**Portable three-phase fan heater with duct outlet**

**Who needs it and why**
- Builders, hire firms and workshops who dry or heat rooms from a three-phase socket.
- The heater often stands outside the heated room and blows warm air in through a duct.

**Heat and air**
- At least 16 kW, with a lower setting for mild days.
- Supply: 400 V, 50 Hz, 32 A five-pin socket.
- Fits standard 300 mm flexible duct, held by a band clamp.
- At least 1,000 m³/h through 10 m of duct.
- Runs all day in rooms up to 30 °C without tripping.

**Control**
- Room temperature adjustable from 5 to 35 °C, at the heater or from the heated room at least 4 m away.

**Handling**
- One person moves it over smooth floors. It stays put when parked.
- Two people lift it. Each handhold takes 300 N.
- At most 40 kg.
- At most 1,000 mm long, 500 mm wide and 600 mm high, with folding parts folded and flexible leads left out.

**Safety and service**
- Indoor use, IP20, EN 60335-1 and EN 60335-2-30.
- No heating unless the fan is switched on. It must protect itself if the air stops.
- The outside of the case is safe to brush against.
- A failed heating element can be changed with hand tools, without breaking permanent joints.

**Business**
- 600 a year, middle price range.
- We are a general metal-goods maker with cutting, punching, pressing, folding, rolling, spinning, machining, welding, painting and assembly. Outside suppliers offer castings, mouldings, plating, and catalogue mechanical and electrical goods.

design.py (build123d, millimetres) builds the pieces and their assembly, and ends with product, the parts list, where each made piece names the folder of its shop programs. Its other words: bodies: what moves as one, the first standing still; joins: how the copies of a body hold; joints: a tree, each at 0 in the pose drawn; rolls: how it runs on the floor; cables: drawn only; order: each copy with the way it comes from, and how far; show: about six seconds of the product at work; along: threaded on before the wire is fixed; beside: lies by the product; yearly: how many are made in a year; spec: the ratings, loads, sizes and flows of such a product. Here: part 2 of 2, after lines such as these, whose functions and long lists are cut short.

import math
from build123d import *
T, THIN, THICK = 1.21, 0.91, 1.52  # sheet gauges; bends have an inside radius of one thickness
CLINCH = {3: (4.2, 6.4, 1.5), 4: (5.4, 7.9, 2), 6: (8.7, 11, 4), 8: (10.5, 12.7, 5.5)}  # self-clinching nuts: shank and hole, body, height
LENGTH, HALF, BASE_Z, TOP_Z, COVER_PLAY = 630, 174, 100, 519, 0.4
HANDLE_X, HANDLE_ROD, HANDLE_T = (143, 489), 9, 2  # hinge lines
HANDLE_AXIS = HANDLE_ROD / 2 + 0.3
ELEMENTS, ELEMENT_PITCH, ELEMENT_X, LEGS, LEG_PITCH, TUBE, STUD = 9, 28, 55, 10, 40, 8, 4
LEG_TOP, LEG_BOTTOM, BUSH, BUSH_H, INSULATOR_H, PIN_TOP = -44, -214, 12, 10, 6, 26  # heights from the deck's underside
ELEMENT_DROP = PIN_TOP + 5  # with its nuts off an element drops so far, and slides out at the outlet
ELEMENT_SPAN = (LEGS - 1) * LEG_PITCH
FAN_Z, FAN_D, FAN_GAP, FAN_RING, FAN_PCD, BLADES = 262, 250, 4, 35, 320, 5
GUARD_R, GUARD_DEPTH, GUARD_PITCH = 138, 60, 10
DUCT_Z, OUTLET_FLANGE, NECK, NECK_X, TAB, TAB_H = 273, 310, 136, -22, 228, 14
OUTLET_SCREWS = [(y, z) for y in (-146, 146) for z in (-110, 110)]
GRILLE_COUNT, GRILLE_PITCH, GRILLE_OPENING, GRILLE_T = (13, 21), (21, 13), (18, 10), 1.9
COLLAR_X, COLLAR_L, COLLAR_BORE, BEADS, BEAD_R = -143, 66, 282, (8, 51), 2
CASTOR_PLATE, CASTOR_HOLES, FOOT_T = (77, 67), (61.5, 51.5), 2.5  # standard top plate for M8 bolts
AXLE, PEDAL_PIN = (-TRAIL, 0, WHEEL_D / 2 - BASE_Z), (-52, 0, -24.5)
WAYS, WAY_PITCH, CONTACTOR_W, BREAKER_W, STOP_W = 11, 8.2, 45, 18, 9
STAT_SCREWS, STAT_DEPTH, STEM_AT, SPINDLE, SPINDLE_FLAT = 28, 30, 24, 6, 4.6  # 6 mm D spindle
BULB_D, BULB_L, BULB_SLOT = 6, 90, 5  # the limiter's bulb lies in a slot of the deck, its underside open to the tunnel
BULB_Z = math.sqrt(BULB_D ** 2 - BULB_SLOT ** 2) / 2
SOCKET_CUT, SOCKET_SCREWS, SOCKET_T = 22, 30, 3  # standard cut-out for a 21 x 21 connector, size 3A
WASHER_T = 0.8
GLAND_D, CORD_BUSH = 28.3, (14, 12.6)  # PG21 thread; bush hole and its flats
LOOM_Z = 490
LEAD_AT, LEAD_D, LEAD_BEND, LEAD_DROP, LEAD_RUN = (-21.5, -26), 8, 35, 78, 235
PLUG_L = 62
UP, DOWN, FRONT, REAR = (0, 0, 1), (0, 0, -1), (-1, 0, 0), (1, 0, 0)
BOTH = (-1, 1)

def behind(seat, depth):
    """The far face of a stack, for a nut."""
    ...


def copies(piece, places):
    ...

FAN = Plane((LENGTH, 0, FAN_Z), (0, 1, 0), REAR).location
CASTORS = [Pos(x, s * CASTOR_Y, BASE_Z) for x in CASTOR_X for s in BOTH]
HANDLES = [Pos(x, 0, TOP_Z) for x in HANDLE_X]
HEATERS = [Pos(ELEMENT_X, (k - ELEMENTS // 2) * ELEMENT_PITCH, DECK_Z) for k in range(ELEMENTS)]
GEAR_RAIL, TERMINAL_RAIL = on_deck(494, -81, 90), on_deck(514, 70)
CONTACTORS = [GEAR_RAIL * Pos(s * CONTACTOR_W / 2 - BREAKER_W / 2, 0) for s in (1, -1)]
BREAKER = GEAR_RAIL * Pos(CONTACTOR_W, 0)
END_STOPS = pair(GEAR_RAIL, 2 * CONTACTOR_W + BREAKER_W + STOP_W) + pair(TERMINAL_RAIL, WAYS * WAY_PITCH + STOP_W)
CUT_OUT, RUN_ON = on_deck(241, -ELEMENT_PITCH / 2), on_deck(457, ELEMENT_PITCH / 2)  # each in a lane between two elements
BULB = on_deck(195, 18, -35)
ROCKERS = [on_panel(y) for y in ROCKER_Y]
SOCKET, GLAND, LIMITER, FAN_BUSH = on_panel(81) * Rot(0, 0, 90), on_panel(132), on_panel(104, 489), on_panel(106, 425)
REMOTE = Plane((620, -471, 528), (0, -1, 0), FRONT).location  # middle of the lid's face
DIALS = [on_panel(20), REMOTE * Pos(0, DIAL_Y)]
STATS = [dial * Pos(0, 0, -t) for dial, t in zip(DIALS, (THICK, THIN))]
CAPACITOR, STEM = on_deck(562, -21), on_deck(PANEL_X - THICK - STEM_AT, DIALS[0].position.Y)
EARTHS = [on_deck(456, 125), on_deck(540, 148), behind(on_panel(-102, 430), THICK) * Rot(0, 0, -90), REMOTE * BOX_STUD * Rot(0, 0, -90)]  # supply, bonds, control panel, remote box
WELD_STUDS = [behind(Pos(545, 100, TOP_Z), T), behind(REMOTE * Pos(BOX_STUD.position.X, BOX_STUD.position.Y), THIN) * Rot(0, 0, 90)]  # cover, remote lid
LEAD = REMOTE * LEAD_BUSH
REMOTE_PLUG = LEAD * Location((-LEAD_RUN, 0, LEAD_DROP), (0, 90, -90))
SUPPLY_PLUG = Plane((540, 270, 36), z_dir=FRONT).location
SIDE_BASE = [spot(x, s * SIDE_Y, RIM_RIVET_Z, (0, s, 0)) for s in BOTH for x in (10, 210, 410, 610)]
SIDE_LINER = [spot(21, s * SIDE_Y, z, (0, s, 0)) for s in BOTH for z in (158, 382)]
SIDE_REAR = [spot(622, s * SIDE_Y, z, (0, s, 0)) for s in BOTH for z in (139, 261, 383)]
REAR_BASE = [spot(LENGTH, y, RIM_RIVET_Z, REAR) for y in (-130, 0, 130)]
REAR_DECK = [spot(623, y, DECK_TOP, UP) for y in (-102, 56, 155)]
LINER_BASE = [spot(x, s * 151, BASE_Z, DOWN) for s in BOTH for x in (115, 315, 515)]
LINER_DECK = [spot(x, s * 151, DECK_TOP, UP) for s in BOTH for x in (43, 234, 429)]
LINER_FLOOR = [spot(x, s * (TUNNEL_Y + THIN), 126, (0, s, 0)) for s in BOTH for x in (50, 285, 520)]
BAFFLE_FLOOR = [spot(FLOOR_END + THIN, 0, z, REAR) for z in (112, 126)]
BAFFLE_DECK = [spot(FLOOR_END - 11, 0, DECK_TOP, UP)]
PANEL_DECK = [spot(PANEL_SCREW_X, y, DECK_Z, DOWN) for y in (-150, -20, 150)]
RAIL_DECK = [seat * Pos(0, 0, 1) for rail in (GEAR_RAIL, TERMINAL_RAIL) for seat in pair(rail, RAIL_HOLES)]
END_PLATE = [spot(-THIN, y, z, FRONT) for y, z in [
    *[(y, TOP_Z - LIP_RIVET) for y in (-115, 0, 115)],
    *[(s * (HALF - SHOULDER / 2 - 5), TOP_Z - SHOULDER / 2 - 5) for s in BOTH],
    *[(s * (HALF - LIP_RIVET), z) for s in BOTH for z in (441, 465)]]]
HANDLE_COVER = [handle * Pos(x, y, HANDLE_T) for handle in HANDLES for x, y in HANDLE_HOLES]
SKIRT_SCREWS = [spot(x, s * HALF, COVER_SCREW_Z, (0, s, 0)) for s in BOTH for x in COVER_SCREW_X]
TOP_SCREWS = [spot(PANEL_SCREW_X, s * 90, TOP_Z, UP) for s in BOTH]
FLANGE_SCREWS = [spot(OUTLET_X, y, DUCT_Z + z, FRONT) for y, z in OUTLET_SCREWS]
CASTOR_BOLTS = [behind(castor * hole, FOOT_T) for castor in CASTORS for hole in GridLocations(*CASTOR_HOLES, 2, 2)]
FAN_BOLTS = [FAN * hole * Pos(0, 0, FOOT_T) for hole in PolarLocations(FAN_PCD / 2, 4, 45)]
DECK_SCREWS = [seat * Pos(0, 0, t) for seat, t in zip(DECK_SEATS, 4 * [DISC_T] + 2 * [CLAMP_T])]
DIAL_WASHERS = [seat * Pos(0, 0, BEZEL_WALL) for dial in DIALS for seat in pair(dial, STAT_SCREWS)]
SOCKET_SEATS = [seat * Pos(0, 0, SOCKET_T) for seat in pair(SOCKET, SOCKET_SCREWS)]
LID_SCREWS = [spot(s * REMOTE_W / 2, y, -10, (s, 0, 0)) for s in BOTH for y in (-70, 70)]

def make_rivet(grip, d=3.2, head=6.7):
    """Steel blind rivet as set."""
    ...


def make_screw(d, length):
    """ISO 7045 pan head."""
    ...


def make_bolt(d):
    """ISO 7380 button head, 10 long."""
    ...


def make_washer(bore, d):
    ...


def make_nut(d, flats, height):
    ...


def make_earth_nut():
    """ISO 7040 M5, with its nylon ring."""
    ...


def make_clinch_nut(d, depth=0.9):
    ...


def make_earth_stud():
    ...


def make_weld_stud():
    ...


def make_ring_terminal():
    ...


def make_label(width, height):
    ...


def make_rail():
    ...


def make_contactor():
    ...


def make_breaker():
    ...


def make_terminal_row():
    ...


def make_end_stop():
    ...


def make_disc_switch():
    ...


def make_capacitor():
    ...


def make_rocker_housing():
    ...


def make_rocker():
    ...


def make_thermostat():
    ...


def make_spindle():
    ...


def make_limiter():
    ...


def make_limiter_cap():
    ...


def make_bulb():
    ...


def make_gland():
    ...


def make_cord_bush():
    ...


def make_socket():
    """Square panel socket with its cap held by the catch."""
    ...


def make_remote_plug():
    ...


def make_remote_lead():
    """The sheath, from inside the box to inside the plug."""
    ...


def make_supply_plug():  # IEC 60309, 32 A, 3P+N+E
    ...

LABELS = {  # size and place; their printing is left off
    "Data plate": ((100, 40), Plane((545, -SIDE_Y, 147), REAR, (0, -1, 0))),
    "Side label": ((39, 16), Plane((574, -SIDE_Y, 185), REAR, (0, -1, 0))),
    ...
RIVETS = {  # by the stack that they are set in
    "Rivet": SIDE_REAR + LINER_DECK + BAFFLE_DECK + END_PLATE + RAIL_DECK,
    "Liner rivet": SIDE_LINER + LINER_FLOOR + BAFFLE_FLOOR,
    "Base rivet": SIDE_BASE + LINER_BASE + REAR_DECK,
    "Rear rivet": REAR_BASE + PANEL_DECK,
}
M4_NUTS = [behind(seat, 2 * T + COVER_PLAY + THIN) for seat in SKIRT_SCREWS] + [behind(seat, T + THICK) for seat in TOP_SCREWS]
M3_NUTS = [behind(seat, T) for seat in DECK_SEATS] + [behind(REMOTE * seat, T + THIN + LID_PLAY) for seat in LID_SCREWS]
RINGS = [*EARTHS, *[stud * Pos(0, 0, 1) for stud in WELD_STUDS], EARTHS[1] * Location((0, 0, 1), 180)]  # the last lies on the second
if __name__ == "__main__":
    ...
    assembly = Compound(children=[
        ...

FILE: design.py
        *copies(make_rail(), [GEAR_RAIL, TERMINAL_RAIL]),  # Rail
        *copies(make_contactor(), CONTACTORS),  # Contactor
        BREAKER * make_breaker(),  # Circuit breaker-1
        TERMINAL_RAIL * make_terminal_row(),  # Terminal block-1
        *copies(make_end_stop(), END_STOPS),  # End stop

        CUT_OUT * make_disc_switch(),  # Overheat cut-out-1
        RUN_ON * make_disc_switch(),  # Run-on switch-1
        CAPACITOR * make_capacitor(),  # Capacitor-1
        behind(CAPACITOR, T) * make_washer(8.4, 15),  # Toothed washer-1
        behind(CAPACITOR, T + WASHER_T) * make_nut(8, 13, 6.8),  # Capacitor nut-1
        *copies(make_rocker_housing(), ROCKERS),  # Switch housing
        *copies(make_rocker(), ROCKERS),  # Switch rocker
        *copies(make_thermostat(), STATS),  # Thermostat
        *copies(make_spindle(), DIALS),  # Thermostat spindle
        LIMITER * make_limiter(),  # Limiter-1
        LIMITER * make_nut(10, 16, 5),  # Limiter nut with thread lock-1
        LIMITER * make_limiter_cap(),  # Limiter cap-1
        BULB * make_bulb(),  # Limiter bulb-1
        SOCKET * make_socket(),  # Remote socket-1
        GLAND * make_gland(),  # Cable gland-1
        behind(GLAND, THICK) * make_nut(GLAND_D, 36, 7),  # Gland nut-1
        *copies(make_cord_bush(), [FAN_BUSH, LEAD]),  # Strain relief bush
        LEAD * make_remote_lead(),  # Remote lead-1
        REMOTE_PLUG * make_remote_plug(),  # Remote plug-1
        SUPPLY_PLUG * make_supply_plug(),  # Supply plug-1
        *copies(make_earth_stud(), [earth * Pos(0, 0, -t) for earth, t in zip(EARTHS, (T, T, THICK, T))]),  # Earth stud
        *copies(make_weld_stud(), WELD_STUDS),  # Earth weld stud
        *copies(make_ring_terminal(), RINGS),  # Earth ring terminal
        *copies(make_earth_nut(), [ring * Pos(0, 0, 1 + (k == 1)) for k, ring in enumerate(RINGS[:-1])]),  # Earth nut
        *copies(make_rivet(T + THIN), RIVETS["Rivet"]),  # Rivet
        *copies(make_rivet(2 * THIN), RIVETS["Liner rivet"]),  # Liner rivet
        *copies(make_rivet(THICK + THIN), RIVETS["Base rivet"]),  # Base rivet
        *copies(make_rivet(THICK + T), RIVETS["Rear rivet"]),  # Rear rivet
        *copies(make_rivet(THICK + T + HANDLE_T, 4, 8.4), HANDLE_COVER),  # Handle rivet
        *copies(make_screw(4, 8), SKIRT_SCREWS + TOP_SCREWS),  # Cover screw with thread lock
        *copies(make_screw(4, 8), [seat * Pos(0, 0, WASHER_T) for seat in DIAL_WASHERS]),  # Dial screw with nylon patch
        *copies(make_washer(4.3, 9), DIAL_WASHERS),  # Dial washer
        *copies(make_screw(4, 8), FLANGE_SCREWS),  # Outlet screw with thread lock
        *copies(make_screw(3, 6), DECK_SCREWS + [REMOTE * seat for seat in LID_SCREWS]),  # M3 screw with thread lock
        *copies(make_screw(3, 8), SOCKET_SEATS),  # Socket screw with thread lock
        *copies(make_nut(3, 5.5, 2.4), [behind(seat, SOCKET_T + THICK) * Rot(0, 0, 90) for seat in SOCKET_SEATS]),  # Socket nut
        *copies(make_bolt(6), FAN_BOLTS),  # M6 bolt with thread lock
        *copies(make_bolt(8), CASTOR_BOLTS),  # M8 bolt with thread lock
        *copies(make_clinch_nut(3), M3_NUTS),  # M3 clinch nut
        *copies(make_clinch_nut(4), M4_NUTS),  # M4 clinch nut
        *copies(make_clinch_nut(4, 0.8), [behind(seat, T + GRILLE_T + THIN) for seat in FLANGE_SCREWS]),  # Liner clinch nut
        *copies(make_clinch_nut(6), [behind(seat, FOOT_T + T) for seat in FAN_BOLTS]),  # M6 clinch nut
        *copies(make_clinch_nut(8, 1.4), [behind(seat, FOOT_T + THICK) for seat in CASTOR_BOLTS]),  # M8 clinch nut
        LABELS["Data plate"][1] * make_label(*LABELS["Data plate"][0]),  # Data plate-1
        LABELS["Side label"][1] * make_label(*LABELS["Side label"][0]),  # Side label-1
        LABELS["Front label"][1] * make_label(*LABELS["Front label"][0]),  # Front label-1
        LABELS["Cover label"][1] * make_label(*LABELS["Cover label"][0]),  # Cover label-1
        LABELS["Voltage label"][1] * make_label(*LABELS["Voltage label"][0]),  # Voltage label-1
    ])


# Wiring. Its ties, push-on sleeves and the ring lugs on the elements' studs are left out

def end(place, point, run):
    """A terminal: its point, and the straight run of the wire that leaves it."""
    return (place * Pos(point)).position, (place * Pos(Vector(point) + run)).position - (place * Pos(point)).position


def cable(d, finish, *stations):
    return {"d": d, "finish": finish, "through": [["case", list(Vector(p)), list(Vector(way).normalized())] for p, way in stations]}

def wire(a, b, colour="red", d=2.5, top=LOOM_Z, via=()):
    """Out of terminal a, into the loom under the cover, and out of it into b."""
    p, *bends, q = [Vector(v.X, v.Y, top) for v in (a[0] + a[1], *map(Vector, via), b[0] + b[1])]
    legs = []
    for (at, run), here, there, s in ((a, p, [*bends, q][0], 1), (b, q, [p, *bends][-1], -1)):
        across, drop, rise = (there - here).normalized() * min(8, (there - here).length / 3), Vector(0, 0, 6), top - (at + run).Z
        legs.append([(at, run * s)] + [(at + run + drop, Vector(UP) * s)] * (rise > 24) + [(here - drop, Vector(UP) * s)] * (rise > 8) + [(here + across, across * s)])
    return cable(d, colour + " rubber", *legs[0], *[(bend, q - p) for bend in bends], *legs[1][::-1])


def way(n, side):
    return end(TERMINAL_RAIL, ((n - (WAYS + 1) / 2) * WAY_PITCH, 23 * side, 26), (0, 10 * side, 0))


def pole(k, n, side):
    """Power terminal n of contactor k: line side -1, load side 1."""
    return end(CONTACTORS[k - 1], (13 * (n - 2), 42 * side, 50), (0, 9 * side, 0))


def coil(k, n):
    return end(CONTACTORS[k - 1], (13 * (2 * n - 3), -26, 72), (0, -9, 0))


def pin(k, x=ELEMENT_SPAN):
    return end(HEATERS[k], (x, 0, PIN_TOP), (0, 0, 2))


def tab(k, side, n):
    return end(ROCKERS[k], (5.5 * side, 10 * n - 10, -26), (0, 0, -8))


def ends(place, *points, run=(0, 0, 2)):
    return [end(place, point, run) for point in points]


BREAKER_IN, BREAKER_OUT = [end(BREAKER, (0, 41 * s, 36), (0, 8 * s, 0)) for s in BOTH]
HOT, WARM = [ends(place, (0, -5, 16), (0, 5, 16)) for place in (CUT_OUT, RUN_ON)]
STAT, REMOTE_STAT = [ends(place, (-10, 26, -20), (10, 26, -20), run=(0, 2, 0)) for place in STATS]
LIMIT = ends(LIMITER, (-8, 0, -THICK - 33), (8, 0, -THICK - 33), run=(0, 0, -8))
CAP = ends(CAPACITOR, (-6, 0, 66), (6, 0, 66))

PINS = ends(SOCKET, (4, 4, -15), (-4, 4, -15), (-4, -4, -15), (4, -4, -15), run=(0, 0, -28))
EARTH = [end(ring, (22, 0, 3), (8, 0, 0)) for ring in RINGS]
SUPPLY, FAN_LEAD = end(GLAND, (0, 0, -14), (0, 0, -28)), end(FAN_BUSH, (0, 0, -14), (0, 0, -30))
CORES = [end(LEAD, (x, 0, z), run) for x, z, run in ((PLUG_L - 18 - LEAD_RUN, LEAD_DROP, REAR), (-LEAD_BEND, LEAD_DROP, REAR), (0, LEAD_DROP - LEAD_BEND, DOWN), (0, -16, DOWN))]
PLUG_PINS = ends(REMOTE_PLUG, (-4, 4, 11), (-4, -4, 11), (4, 4, 11))  # 1, 2 and earth, as they meet the socket with the lugs in its catch and the screw on top
CABLES = [
    cable(16, "black rubber", end(SUPPLY_PLUG, (0, 0, 0), DOWN), ((700, 270, 20), REAR), ((820, 200, 250), (0, -0.3, 1)), (end(GLAND, (0, 0, 45), UP)[0], FRONT), (SUPPLY[0], FRONT)),
    *[wire(SUPPLY, way(n, 1), colour, 4) for n, colour in ((10, "brown"), (8, "black"), (6, "grey"), (5, "blue"))],
    # the supply's earth has a stud to itself, and the most slack, so that it goes taut last if the cord slips; the cover's bond is long enough to lay the cover aside, and drawn short
    wire(SUPPLY, EARTH[0], "green", 4, 496, [(530, 90)]), wire(EARTH[1], EARTH[2], "green", 4, 486, [(572, -60)]), wire(EARTH[1], EARTH[4], "green", 4),
    # K1 switches two stars, 12 kW; K2 adds the third; their 32 A motor contacts break 17 A and 9 A of plain resistance; these wires are sheathed in silicone rubber
    *[wire(way(13 - 2 * n - (k == 1), -1), pole(k, n, -1), d=4) for k in (1, 2) for n in (1, 2, 3)],
    *[wire(pole(k, n, 1), pin(n + (2 if k == 1 else -1)), "white", 4, 480) for k in (1, 2) for n in (1, 2, 3)],
    *[wire(pin(k), pin(k + 3), "white", 3, 448 + 5 * (k - 3)) for k in (3, 4, 5)],
    *[wire(pin(k, 0), pin(k + 1, 0), "white", 3, 448) for k in range(ELEMENTS) if k % 3 < 2],
    # breaker, fan switch and fan; if the fan is stopped early, hot air gathers under the deck, and the run-on switch starts it again
    wire(way(11, 1), BREAKER_IN, d=4), wire(BREAKER_OUT, way(3, -1)), wire(way(3, 1), tab(0, -1, 1)), wire(tab(0, -1, 2), way(2, -1)),
    wire(way(3, -1), WARM[0], top=460), wire(WARM[1], way(2, -1), top=455),
    cable(LEAD_D, "black rubber", end(FAN, (20, 20, GUARD_DEPTH + 4), UP), ((LENGTH + GUARD_DEPTH + 16, 70, 360), (0, 0.4, 1)), (end(FAN_BUSH, (0, 0, 30), UP)[0], FRONT), (FAN_LEAD[0], FRONT)),
    wire(FAN_LEAD, way(2, 1), "blue"), wire(FAN_LEAD, way(4, 1), "black"), wire(FAN_LEAD, CAP[0], "brown"), wire(CAP[1], way(4, -1), "black"), wire(FAN_LEAD, EARTH[6], "green", top=470),
    # thermostat, limiter, cut-out, heat I and heat II; the coils return through the fan switch
    wire(way(2, 1), STAT[0]), wire(STAT[1], way(1, -1)), wire(way(1, 1), LIMIT[0]), wire(LIMIT[1], HOT[1]), wire(HOT[0], tab(1, -1, 1), via=[(530, -5)]),
    wire(tab(1, -1, 2), coil(1, 1)), wire(tab(1, -1, 2), tab(2, -1, 1), top=484), wire(tab(2, -1, 2), coil(2, 1)),
    wire(coil(1, 2), coil(2, 2), "blue"), wire(coil(2, 2), tab(0, 1, 2), "blue"), wire(tab(0, 1, 1), way(4, -1), "blue"),
    wire(end(LIMITER, (0, 0, -THICK - 25), (0, 0, -24)), end(BULB, (0, BULB_L / 2, BULB_Z), (0, 10, 2)), d=1.5) | {"finish": "copper"},  # capillary
    # the remote thermostat lies parallel to the built-in one, which is turned off to hand over to it
    wire(PINS[0], STAT[0]), wire(PINS[1], way(1, 1)), wire(PINS[2], way(5, -1), "blue"), wire(PINS[3], EARTH[6], "green", top=485),
    *[cable(2, colour + " rubber", start, *CORES, end(REMOTE, (-32, 0, z), (0, 1, 0)), end(REMOTE, (-24, 66, z), (1, 0.3, 0)), (at, -run))
      for start, (at, run), colour, z in zip(PLUG_PINS, REMOTE_STAT, ("brown", "black"), (-19, -24))],
    # the remote's earth core lies in a loop, so that it too goes taut last; the bond lets the lid open clear of the wall screws
    cable(2, "green rubber", PLUG_PINS[2], *CORES, *ends(REMOTE, (-6, -12, -38), (16, -62, -40), run=REAR), (EARTH[3][0], -EARTH[3][1])),
    cable(2, "green rubber", EARTH[3], *[end(REMOTE, *station) for station in (((33, -60, -40), (1, 1, 0)), ((36, 0, -23), UP), ((33, -60, -10), (-1, -1, 0)))], (EARTH[5][0], -EARTH[5][1])),
]


def made(names, material, finish, **more):
    return {name: {"folder": name.lower().replace(" ", "_"), "material": material, "finish": finish, **more} for name in names}


def bought(what, material, finish, grams, **more):
    return {"bought": what, "material": material, "finish": finish, "grams": grams, **more}


def thread(male, d, pitch, low, high, x=0):
    return {"male": male, "d": d, "pitch": pitch, "from": [x, 0, low], "to": [x, 0, high]}


def named(name, first, last=None):
    return [f"{name}-{k}" for k in range(first, (last or first) + 1)]


def rivets(seats):
    """The names of the rivets in these seats."""
    return [f"{name}-{k + 1}" for name, places in RIVETS.items() for k, place in enumerate(places) if any(place is seat for seat in seats)]


def put(names, way=UP, travel=30):
    return {"put": [names] if isinstance(names, str) else names, "from": list(way), "travel": travel}


def both_sides(names, travel=30):
    return [put(names[:len(names) // 2], (0, -1, 0), travel), put(names[len(names) // 2:], (0, 1, 0), travel)]


def hinge(name, place, at=(0, 0, 0), axis=UP, on="case", **more):
    point, run = end(place, at, axis)
    return {"name": name, "type": "hinge", "on": on, "moves": name, "at": list(point), "axis": list(run), **more}


def dial_steps(k, way):
    return [
        put([f"Thermostat-{k}", f"Thermostat spindle-{k}"], -Vector(way)), put(f"Bezel-{k}", way),
        *[put(named(name, 2 * k - 1, 2 * k), way) for name in ("Dial washer", DIAL_SCREW)], put(f"Knob-{k}", way)]


def earth_steps(k, way):
    return [put(f"Earth ring terminal-{k}", way), put(f"Earth nut-{k}", way)]


PAINT, ZINC, BLACK, GREY = "#dfe2e4 paint", "zinc steel", "black plastic", "grey plastic"
COVER_SCREW, OUTLET_SCREW, SOCKET_SCREW, M3_SCREW, M6_BOLT, M8_BOLT, ELEMENT_NUT, LIMITER_NUT = [name + " with thread lock" for name in (
    "Cover screw", "Outlet screw", "Socket screw", "M3 screw", "M6 bolt", "M8 bolt", "Element nut", "Limiter nut")]
DIAL_SCREW = "Dial screw with nylon patch"  # a liquid lock would craze the ABS
CASTOR = "swivel castor with total brake locking wheel and swivel, 75 x 25 rubber, offset 36, pedal reach 86, plate 77 x 67, 60 kg"  # the swivel's lock, inside the fork, is not drawn
HANDLE = "chest handle 100 mm, drop loop with 90 degree stop, 45 kg"
ELEMENT = "tubular heating element 230 V 2000 W, moving air, 8 mm, ten legs, M12 bushes, M4 terminals with nuts"
FAN_UNIT = "mains axial fan 250 mm, 230 V 110 W, 1530 m3/h, external rotor motor with thermal protector, on basket guard"
SWITCH = "snap-in rocker switch, 2 poles, 250 V 16 A, for a 30.2 x 22.2 cut-out"
THERMOSTAT = "capillary room thermostat 0-40 C with a positive off at its low stop, 250 V 16 A, bulb on a rigid stem, short spindle"
CASTOR_PARTS = [[f"Castor {part}-{k}" for part in ("plate", "fork", "wheel", "pedal")] for k in (1, 2, 3, 4)]

product = {
    "name": "Portable three-phase fan heater, 18 kW, with duct outlet",
    "yearly": 600,
    "pieces": {
        **made(["Base", "Right side", "Left side", "Rear panel", "Fan ring", "Cover", "End plate", "Control panel"], "steel DC01", PAINT),
        **made(["Grille", "Outlet flange", "Neck half", "Transition half", "Collar", "Remote box", "Remote lid"], "steel DC01", PAINT),
        **made(["Right liner", "Left liner", "Inner floor", "Baffle", "Handle channel"], "galvanised steel DX51D", ZINC),
        **made(["Deck"], "steel DC01", "aluminised steel"),
        **made(["Bulb clamp"], "stainless spring steel 301", "stainless steel", flexible=True),
        "Castor plate": bought(CASTOR, ZINC, ZINC, 153),
        "Castor fork": bought(CASTOR, ZINC, ZINC, 170),
        "Castor wheel": bought(CASTOR, "rubber", "grey", 92),
        "Castor pedal": bought(CASTOR, ZINC, ZINC, 33),
        "Handle plate": bought(HANDLE, ZINC, ZINC, 90),
        "Handle loop": bought(HANDLE, ZINC, ZINC, 140),
        "Heating element": bought(ELEMENT, "stainless steel 321", "stainless steel", 510, threads=[thread(True, BUSH, 1.5, 0, BUSH_H, x) for x in (0, ELEMENT_SPAN)]),
        "Element insulator": bought(ELEMENT, "ceramic", "white", 2),
        "Element terminal": bought(ELEMENT, "steel, nickel-plated", "steel", 8),
        ELEMENT_NUT: {"bought": "ISO4035 M12x1.5"},
        "Fan motor and guard": bought(FAN_UNIT, "steel", "black paint", 1400),
        "Fan impeller": bought(FAN_UNIT, "steel", "black paint", 700),
        "Rail": bought("top-hat DIN rail 35 x 7.5, 134 long", ZINC, ZINC, 44),
        "Contactor": bought("three-pole contactor 400 V 32 A, coil 230 V, clips on DIN rail", "pa66", GREY, 375),
        "Circuit breaker": bought("miniature circuit breaker 6 A type C, one pole, clips on DIN rail", "pa66", "white plastic", 110),
        "Terminal block": bought("terminal block, 11 ways 6 mm2 41 A with four links, clips on DIN rail", "pa66", GREY, 150),
        "End stop": bought("end stop, clips on DIN rail", "pa66", GREY, 9),
        "Overheat cut-out": bought("bimetal disc thermostat, 70 C, opens when hot, 10 A, air-stream flange", "phenolic", BLACK, 6),
        "Run-on switch": bought("bimetal disc thermostat, 50 C, closes when hot, 10 A, air-stream flange", "phenolic", BLACK, 6),
        "Capacitor": bought("motor run capacitor 4 uF 450 V, 30 x 57, tags, M8 stud", "pp", "white plastic", 49, threads=[thread(True, 8, 1.25, -10, 0)]),
        "Capacitor nut": {"bought": "ISO4032 M8"},
        "Toothed washer": bought("toothed lock washer DIN 6797 M8, 15 x 0.8", "spring steel", ZINC, 0.7),  # drawn flat
        "Switch housing": bought(SWITCH, "pa66", BLACK, 12),
        "Switch rocker": bought(SWITCH, "pa66", BLACK, 4),
        "Thermostat": bought(THERMOSTAT, "phenolic", "white plastic", 85, threads=[thread(False, 4, 0.7, 0, -8, s * STAT_SCREWS / 2) for s in BOTH]),
        "Thermostat spindle": bought(THERMOSTAT, ZINC, ZINC, 5),
        "Knob": bought("push-on thermostat knob 44 mm, graduated 0-40, for a 6 mm D spindle", "ABS V0", GREY, 7),
        "Bezel": bought("thermostat bezel 55 mm with index, holes 28 apart", "ABS V0", GREY, 5),
        "Limiter": bought("capillary safety limiter, thermal cut-out 120 C with manual reset, 250 V 16 A", "phenolic", "white plastic", 50, threads=[thread(True, 10, 1, 0, 11 - THICK)]),
        LIMITER_NUT: {"bought": "ISO4035 M10x1"},
        "Limiter cap": bought("screw cap M10 x 1 for a reset button", "pa66", BLACK, 1, threads=[thread(False, 10, 1, 5.5, 13)]),
        "Limiter bulb": bought("sensing bulb 6 x 90 on the limiter's capillary", "copper", "copper", 20),  # one unit with the limiter, listed apart because its capillary bends
        "Remote socket": bought("square panel socket size 3A, 3 poles and earth, 250 V 10 A, with catch and cap", "pa66", GREY, 35),  # the catch swings and the cap comes off; drawn as one
        "Cable gland": bought("cable gland PG21, cable 13 to 18 mm, nylon, IP68", "pa6", BLACK, 26, threads=[thread(True, GLAND_D, 1.588, -10, 0)]),
        "Gland nut": bought("locknut PG21, nylon", "pa6", BLACK, 4, threads=[thread(False, GLAND_D, 1.588, 0, 7)]),
        "Strain relief bush": bought("snap-in strain relief, cord clamp for 8 mm flex, 14 mm hole with flats", "pa6", BLACK, 3),
        "Remote lead": bought("rubber flex 3 x 0.75 mm2, 8 mm across", "rubber", "light grey rubber", 25),  # 5 m long, and drawn short
        "Remote plug": bought("square cable plug size 3A, 3 poles and earth, 250 V 10 A, with cord clamp gland", "pa66", GREY, 35),
        "Supply plug": bought("mains plug IEC 60309, 400 V 32 A, 3P+N+E, on 1.5 m cord 5 x 4 mm2", "pa6", "red plastic", 260),  # the cord is drawn short
        "Earth stud": {"bought": "STUD M5x12"},
        "Earth weld stud": bought("weld stud M5 x 12, ISO 13918 PT, steel 4.8, copper plated", "mild steel S235", "copper plated steel", 1.6, threads=[thread(True, 5, 0.8, 2, 12)]),
        "Earth ring terminal": bought("crimp ring terminal M5", "copper, tinned", "tin", 1.6),  # each barrel suits its cores; all are drawn alike
        "Earth nut": {"bought": "ISO7040 M5"},
        **{name: bought("blind rivet ISO 15979, 3.2 x 6, steel", "mild steel", ZINC, 0.6, set=True) for name in RIVETS},
        "Handle rivet": bought("blind rivet ISO 15979, 4 x 10, steel", "mild steel", ZINC, 1.5, set=True),
        **{name: {"bought": "ISO7045 M4x8"} for name in (COVER_SCREW, DIAL_SCREW, OUTLET_SCREW)},
        "Dial washer": {"bought": "ISO7089 M4"},  # with the screw at 0.5 N m, the bezel bears under 15 MPa
        M3_SCREW: {"bought": "ISO7045 M3x6"},
        SOCKET_SCREW: {"bought": "ISO7045 M3x8"},
        "Socket nut": {"bought": "ISO4032 M3"},
        M6_BOLT: {"bought": "ISO7380 M6x10"},
        M8_BOLT: {"bought": "ISO7380 M8x10"},
        **{f"M{d} clinch nut": {"bought": f"CLINCH M{d}"} for d in (3, 4, 6)},
        "Liner clinch nut": bought("self-clinching nut M4, short shank for sheet from 0.8", "steel, hardened", ZINC, 0.6, threads=[thread(False, 4, 0.7, CLINCH[4][2], -0.8)]),
        "M8 clinch nut": bought("self-clinching nut M8, for sheet from 1.4", "steel, hardened", ZINC, 3.7, threads=[thread(False, 8, 1.25, CLINCH[8][2], -1.4)]),
        **{name: bought("self-adhesive polyester label %d x %d" % size, "PET", "white plastic", 0.5) for name, (size, _) in LABELS.items()},
    },
    "bodies": {
        "case": ["Base-1"],
        "fan": ["Fan impeller-1"],
        **{f"swivel {n + 1}": [parts[1]] for n, parts in enumerate(CASTOR_PARTS)},
        **{f"wheel {n + 1}": [parts[2]] for n, parts in enumerate(CASTOR_PARTS)},
        **{f"brake {n + 1}": [parts[3]] for n, parts in enumerate(CASTOR_PARTS)},
        **{f"handle {k}": [f"Handle loop-{k}"] for k in (1, 2)},
        **{name: [f"Switch rocker-{k + 1}"] for k, name in enumerate(("fan switch", "heat I", "heat II"))},
        **{name: [f"{part}-{k + 1}" for part in ("Knob", "Thermostat spindle")] for k, name in enumerate(("dial", "remote dial"))},
    },
    "joins": [
        # TIG seams; the neck is plug welded to the flange's tabs
        ["Fan ring-1", "Rear panel-1", "weld"], ["Neck half-1", "Neck half-2", "weld"], ["Transition half-1", "Transition half-2", "weld"],
        *[[f"Neck half-{k}", "Outlet flange-1", "weld"] for k in (1, 2)],
        *[[f"Transition half-{k}", other, "weld"] for k in (1, 2) for other in ("Neck half-1", "Neck half-2", "Collar-1")],
        ["Earth weld stud-1", "Cover-1", "weld"], ["Earth weld stud-2", "Remote lid-1", "weld"],  # by capacitor discharge
        # each element's sheath is rolled down on its studs; the magnesia between them is not drawn
        *[[f"Element terminal-{k + 1}", f"Heating element-{k + 1}", "crimp"] for k in range(ELEMENTS)],
        # the sheet flows into a groove in each clinch nut and stud; their shanks are drawn plain
        *[[nut, "Base-1", "press"] for nut in named("M8 clinch nut", 1, 16)],
        *[[nut, "Rear panel-1", "press"] for nut in named("M6 clinch nut", 1, 4)],
        *[[nut, "Deck-1", "press"] for nut in named("M4 clinch nut", 1, 8) + named("M3 clinch nut", 1, 6) + named("Earth stud", 1, 2)],
        *[[nut, "Control panel-1", "press"] for nut in named("M4 clinch nut", 9, 10) + ["Earth stud-3"]],
        *[[nut, "Remote box-1", "press"] for nut in named("M3 clinch nut", 7, 10) + ["Earth stud-4"]],
        *[[f"Liner clinch nut-{k + 1}", "Left liner-1" if y > 0 else "Right liner-1", "press"] for k, (y, _) in enumerate(OUTLET_SCREWS)],
        *[[unit, "Rail-1", "snap"] for unit in ("Contactor-1", "Contactor-2", "Circuit breaker-1", "End stop-1", "End stop-2")],
        *[[unit, "Rail-2", "snap"] for unit in ("Terminal block-1", "End stop-3", "End stop-4")],
        *[[unit, "Control panel-1", "snap"] for unit in named("Switch housing", 1, 3) + ["Strain relief bush-1"]],
        ["Strain relief bush-2", "Remote box-1", "snap"],
        ["Remote lead-1", "Strain relief bush-2", "clamp"], ["Remote lead-1", "Remote plug-1", "clamp"], ["Limiter bulb-1", "Bulb clamp-1", "clamp"],
        *[[f"Knob-{k}", f"Thermostat spindle-{k}", "press"] for k in (1, 2)],
        *[[f"{name}-1", panel, "glue"] for name, panel in zip(LABELS, ("Right side-1", "Right side-1", "End plate-1", "Cover-1", "Cover-1"))],
    ],
    "joints": [
        hinge("fan", FAN),
        *[hinge(f"swivel {n + 1}", place) for n, place in enumerate(CASTORS)],
        *[hinge(f"wheel {n + 1}", place, AXLE, (0, 1, 0), f"swivel {n + 1}") for n, place in enumerate(CASTORS)],
        *[hinge(f"brake {n + 1}", place, PEDAL_PIN, (0, -1, 0), f"swivel {n + 1}", range=[0, 10]) for n, place in enumerate(CASTORS)],
        *[hinge(f"handle {n + 1}", place, (0, 0, HANDLE_AXIS), (0, -1, 0), range=[0, 90], holds_by="hand") for n, place in enumerate(HANDLES)],
        *[hinge(name, place, (0, 0, 1.1), REAR, range=[0, 16]) for name, place in zip(("fan switch", "heat I", "heat II"), ROCKERS)],
        *[hinge(name, place, axis=DOWN, range=[-165, 105]) for name, place in zip(("dial", "remote dial"), DIALS)],
    ],
    "cables": CABLES,
    "order": [
        put("Base-1"), put(named("M8 clinch nut", 1, 16)),
        *[put(parts, DOWN) for parts in CASTOR_PARTS], put(named(M8_BOLT, 1, 16), DOWN, 11),
        *[{"group": f"{side} liner", "steps": [put(f"{side} liner-1"), put(named("Liner clinch nut", k, k + 1), REAR)]} for side, k in (("Right", 1), ("Left", 3))],
        {"group": "tunnel", "steps": [
            put("Inner floor-1"), put("Baffle-1", REAR), put(rivets(BAFFLE_FLOOR), REAR),
            *both_sides(["@Right liner", "@Left liner"]), *both_sides(rivets(LINER_FLOOR))]},
        put("@tunnel"), put(rivets(LINER_BASE), DOWN),
        {"group": "control panel", "steps": [
            put("Control panel-1"), put(named("M4 clinch nut", 9, 10), DOWN),
            put("Earth stud-3", REAR), *earth_steps(3, FRONT),
            *[put([f"Switch housing-{k}", f"Switch rocker-{k}"], REAR) for k in (1, 2, 3)], *dial_steps(1, REAR),
            put("Remote socket-1", REAR), put(named(SOCKET_SCREW, 1, 2), REAR), put(named("Socket nut", 1, 2), FRONT),
            put("Cable gland-1", REAR), put("Gland nut-1", FRONT),
            put("Limiter-1", FRONT), put(named(LIMITER_NUT, 1), REAR), put("Limiter cap-1", REAR)]},
        {"group": "rear panel", "steps": [put("Rear panel-1"), put("Fan ring-1", REAR), put(named("M6 clinch nut", 1, 4), FRONT)]},
        {"group": "deck", "steps": [
            put("Deck-1"), put(named("M4 clinch nut", 1, 4), (0, 1, 0)), put(named("M4 clinch nut", 5, 8), (0, -1, 0)),
            put(named("M3 clinch nut", 1, 6) + named("Earth stud", 1, 2), DOWN), put(named("Rail", 1, 2)), put(rivets(RAIL_DECK)),
            put("@rear panel", DOWN), put(rivets(REAR_DECK)), put("@control panel", UP, 120), put(rivets(PANEL_DECK), DOWN),
            put(["Overheat cut-out-1", "Run-on switch-1", "Limiter bulb-1", "Capacitor-1"]), put("Toothed washer-1", DOWN), put("Capacitor nut-1", DOWN),
            put("Bulb clamp-1"), put(named(M3_SCREW, 1, 6))]},
        put("@deck", UP, 320), put(rivets(LINER_DECK + BAFFLE_DECK)), put(rivets(REAR_BASE), REAR),
        put(["Fan motor and guard-1", "Fan impeller-1"], REAR, 80), put(named(M6_BOLT, 1, 4), REAR),
        put("Strain relief bush-1", REAR), put("Supply plug-1"),  # the bush closes round the fan's lead
        *[put(unit) for unit in ("Contactor-1", "Contactor-2", "Circuit breaker-1", "Terminal block-1")], put(named("End stop", 1, 4)),
        *earth_steps(1, UP), put("Earth ring terminal-2"), put("Earth ring terminal-7"), put("Earth nut-2"),
        *both_sides(["Right side-1", "Left side-1"]), *[step for seats in (SIDE_BASE, SIDE_LINER, SIDE_REAR) for step in both_sides(rivets(seats))],
        # the elements go into the riveted case at the outlet, and are changed the same way
        *[{"put": [f"{part}-{k + 1}" for part in ("Heating element", "Element insulator", "Element terminal")], "path": [[0, 0, -ELEMENT_DROP], [-LENGTH, 0, 0]]} for k in range(ELEMENTS)],
        put(named(ELEMENT_NUT, 1, 2 * ELEMENTS)),

        {"group": "outlet", "steps": [
            put("Outlet flange-1"), *[put(name, FRONT) for name in named("Neck half", 1, 2) + named("Transition half", 1, 2) + ["Collar-1"]]]},
        put("Grille-1", FRONT), put("@outlet", FRONT), put(named(OUTLET_SCREW, 1, 4), FRONT),
        {"group": "cover", "steps": [
            put("Cover-1"), put("Earth weld stud-1", DOWN), put("End plate-1", FRONT), put(rivets(END_PLATE), FRONT),
            *[put([f"Handle plate-{k}", f"Handle loop-{k}"]) for k in (1, 2)], put(named("Handle channel", 1, 2), DOWN), put(named("Handle rivet", 1, 8)), *earth_steps(5, DOWN)]},
        put("@cover", UP, 130), *both_sides(named(COVER_SCREW, 1, 8)), put(named(COVER_SCREW, 9, 10)),
        *[put(f"{name}-1", plane.z_dir) for name, (_, plane) in LABELS.items()],
        {"group": "remote lid", "steps": [put("Remote lid-1"), put("Earth weld stud-2", REAR), *earth_steps(6, REAR), *dial_steps(2, FRONT)]},
        {"group": "remote lead", "steps": [put("Remote lead-1"), put("Remote plug-1", (0, 1, 0)), put("Strain relief bush-2")]},  # the bush's halves close round the lead

        {"group": "remote thermostat", "steps": [  # nuts and stud are pressed into the bare box, each wall lying on the anvil
            put("Remote box-1"), *both_sides(named("M3 clinch nut", 7, 10)), put("Earth stud-4", REAR),
            put("@remote lead", DOWN), *earth_steps(4, FRONT), put("@remote lid", FRONT, 50), *both_sides(named(M3_SCREW, 7, 10)[::-1])]},
        put("@remote thermostat"),
    ],
    "show": [
        {"move": {"handle 1": 90, "handle 2": 90}, "seconds": 0.6},
        {"move": {"roll": -120}, "seconds": 1},
        {"move": {"handle 1": 0, "handle 2": 0, "brake 1": 10, "brake 2": 10, "brake 3": 10, "brake 4": 10}, "seconds": 0.7},
        {"move": {"fan switch": 16}, "seconds": 0.3},
        {"move": {"fan": 720, "heat I": 16, "heat II": 16, "dial": 60}, "seconds": 1.2, "steady": True},
        {"move": {"fan": 2160}, "seconds": 2.2, "steady": True},
    ],
    "rolls": {"along": [1, 0, 0], "wheels": [[f"wheel {n + 1}", parts[2]] for n, parts in enumerate(CASTOR_PARTS)]},
    "beside": ["Remote box-1"],
    "spec": {
        "volts": 400, "phases": 3, "watts": 18000, "ip": 20, "grams": 32300,
        "hot": {f"{part}-{k + 1}": degrees for part, degrees in (("Heating element", 330), ("Element insulator", 80)) for k in range(ELEMENTS)},  # sheaths and cold ends, with the fan running
        "flows": [{"of": "air", "bar": 0.001, "in": [LENGTH - 10, 0, FAN_Z + 90], "out": [COLLAR_X - 20, 0, DUCT_Z]}],
        "loads": [{"on": f"Handle plate-{k}", "newtons": 300, "way": list(UP), "at": [x, 0, TOP_Z + HANDLE_AXIS]} for k, x in enumerate(HANDLE_X, 1)],
    },
}
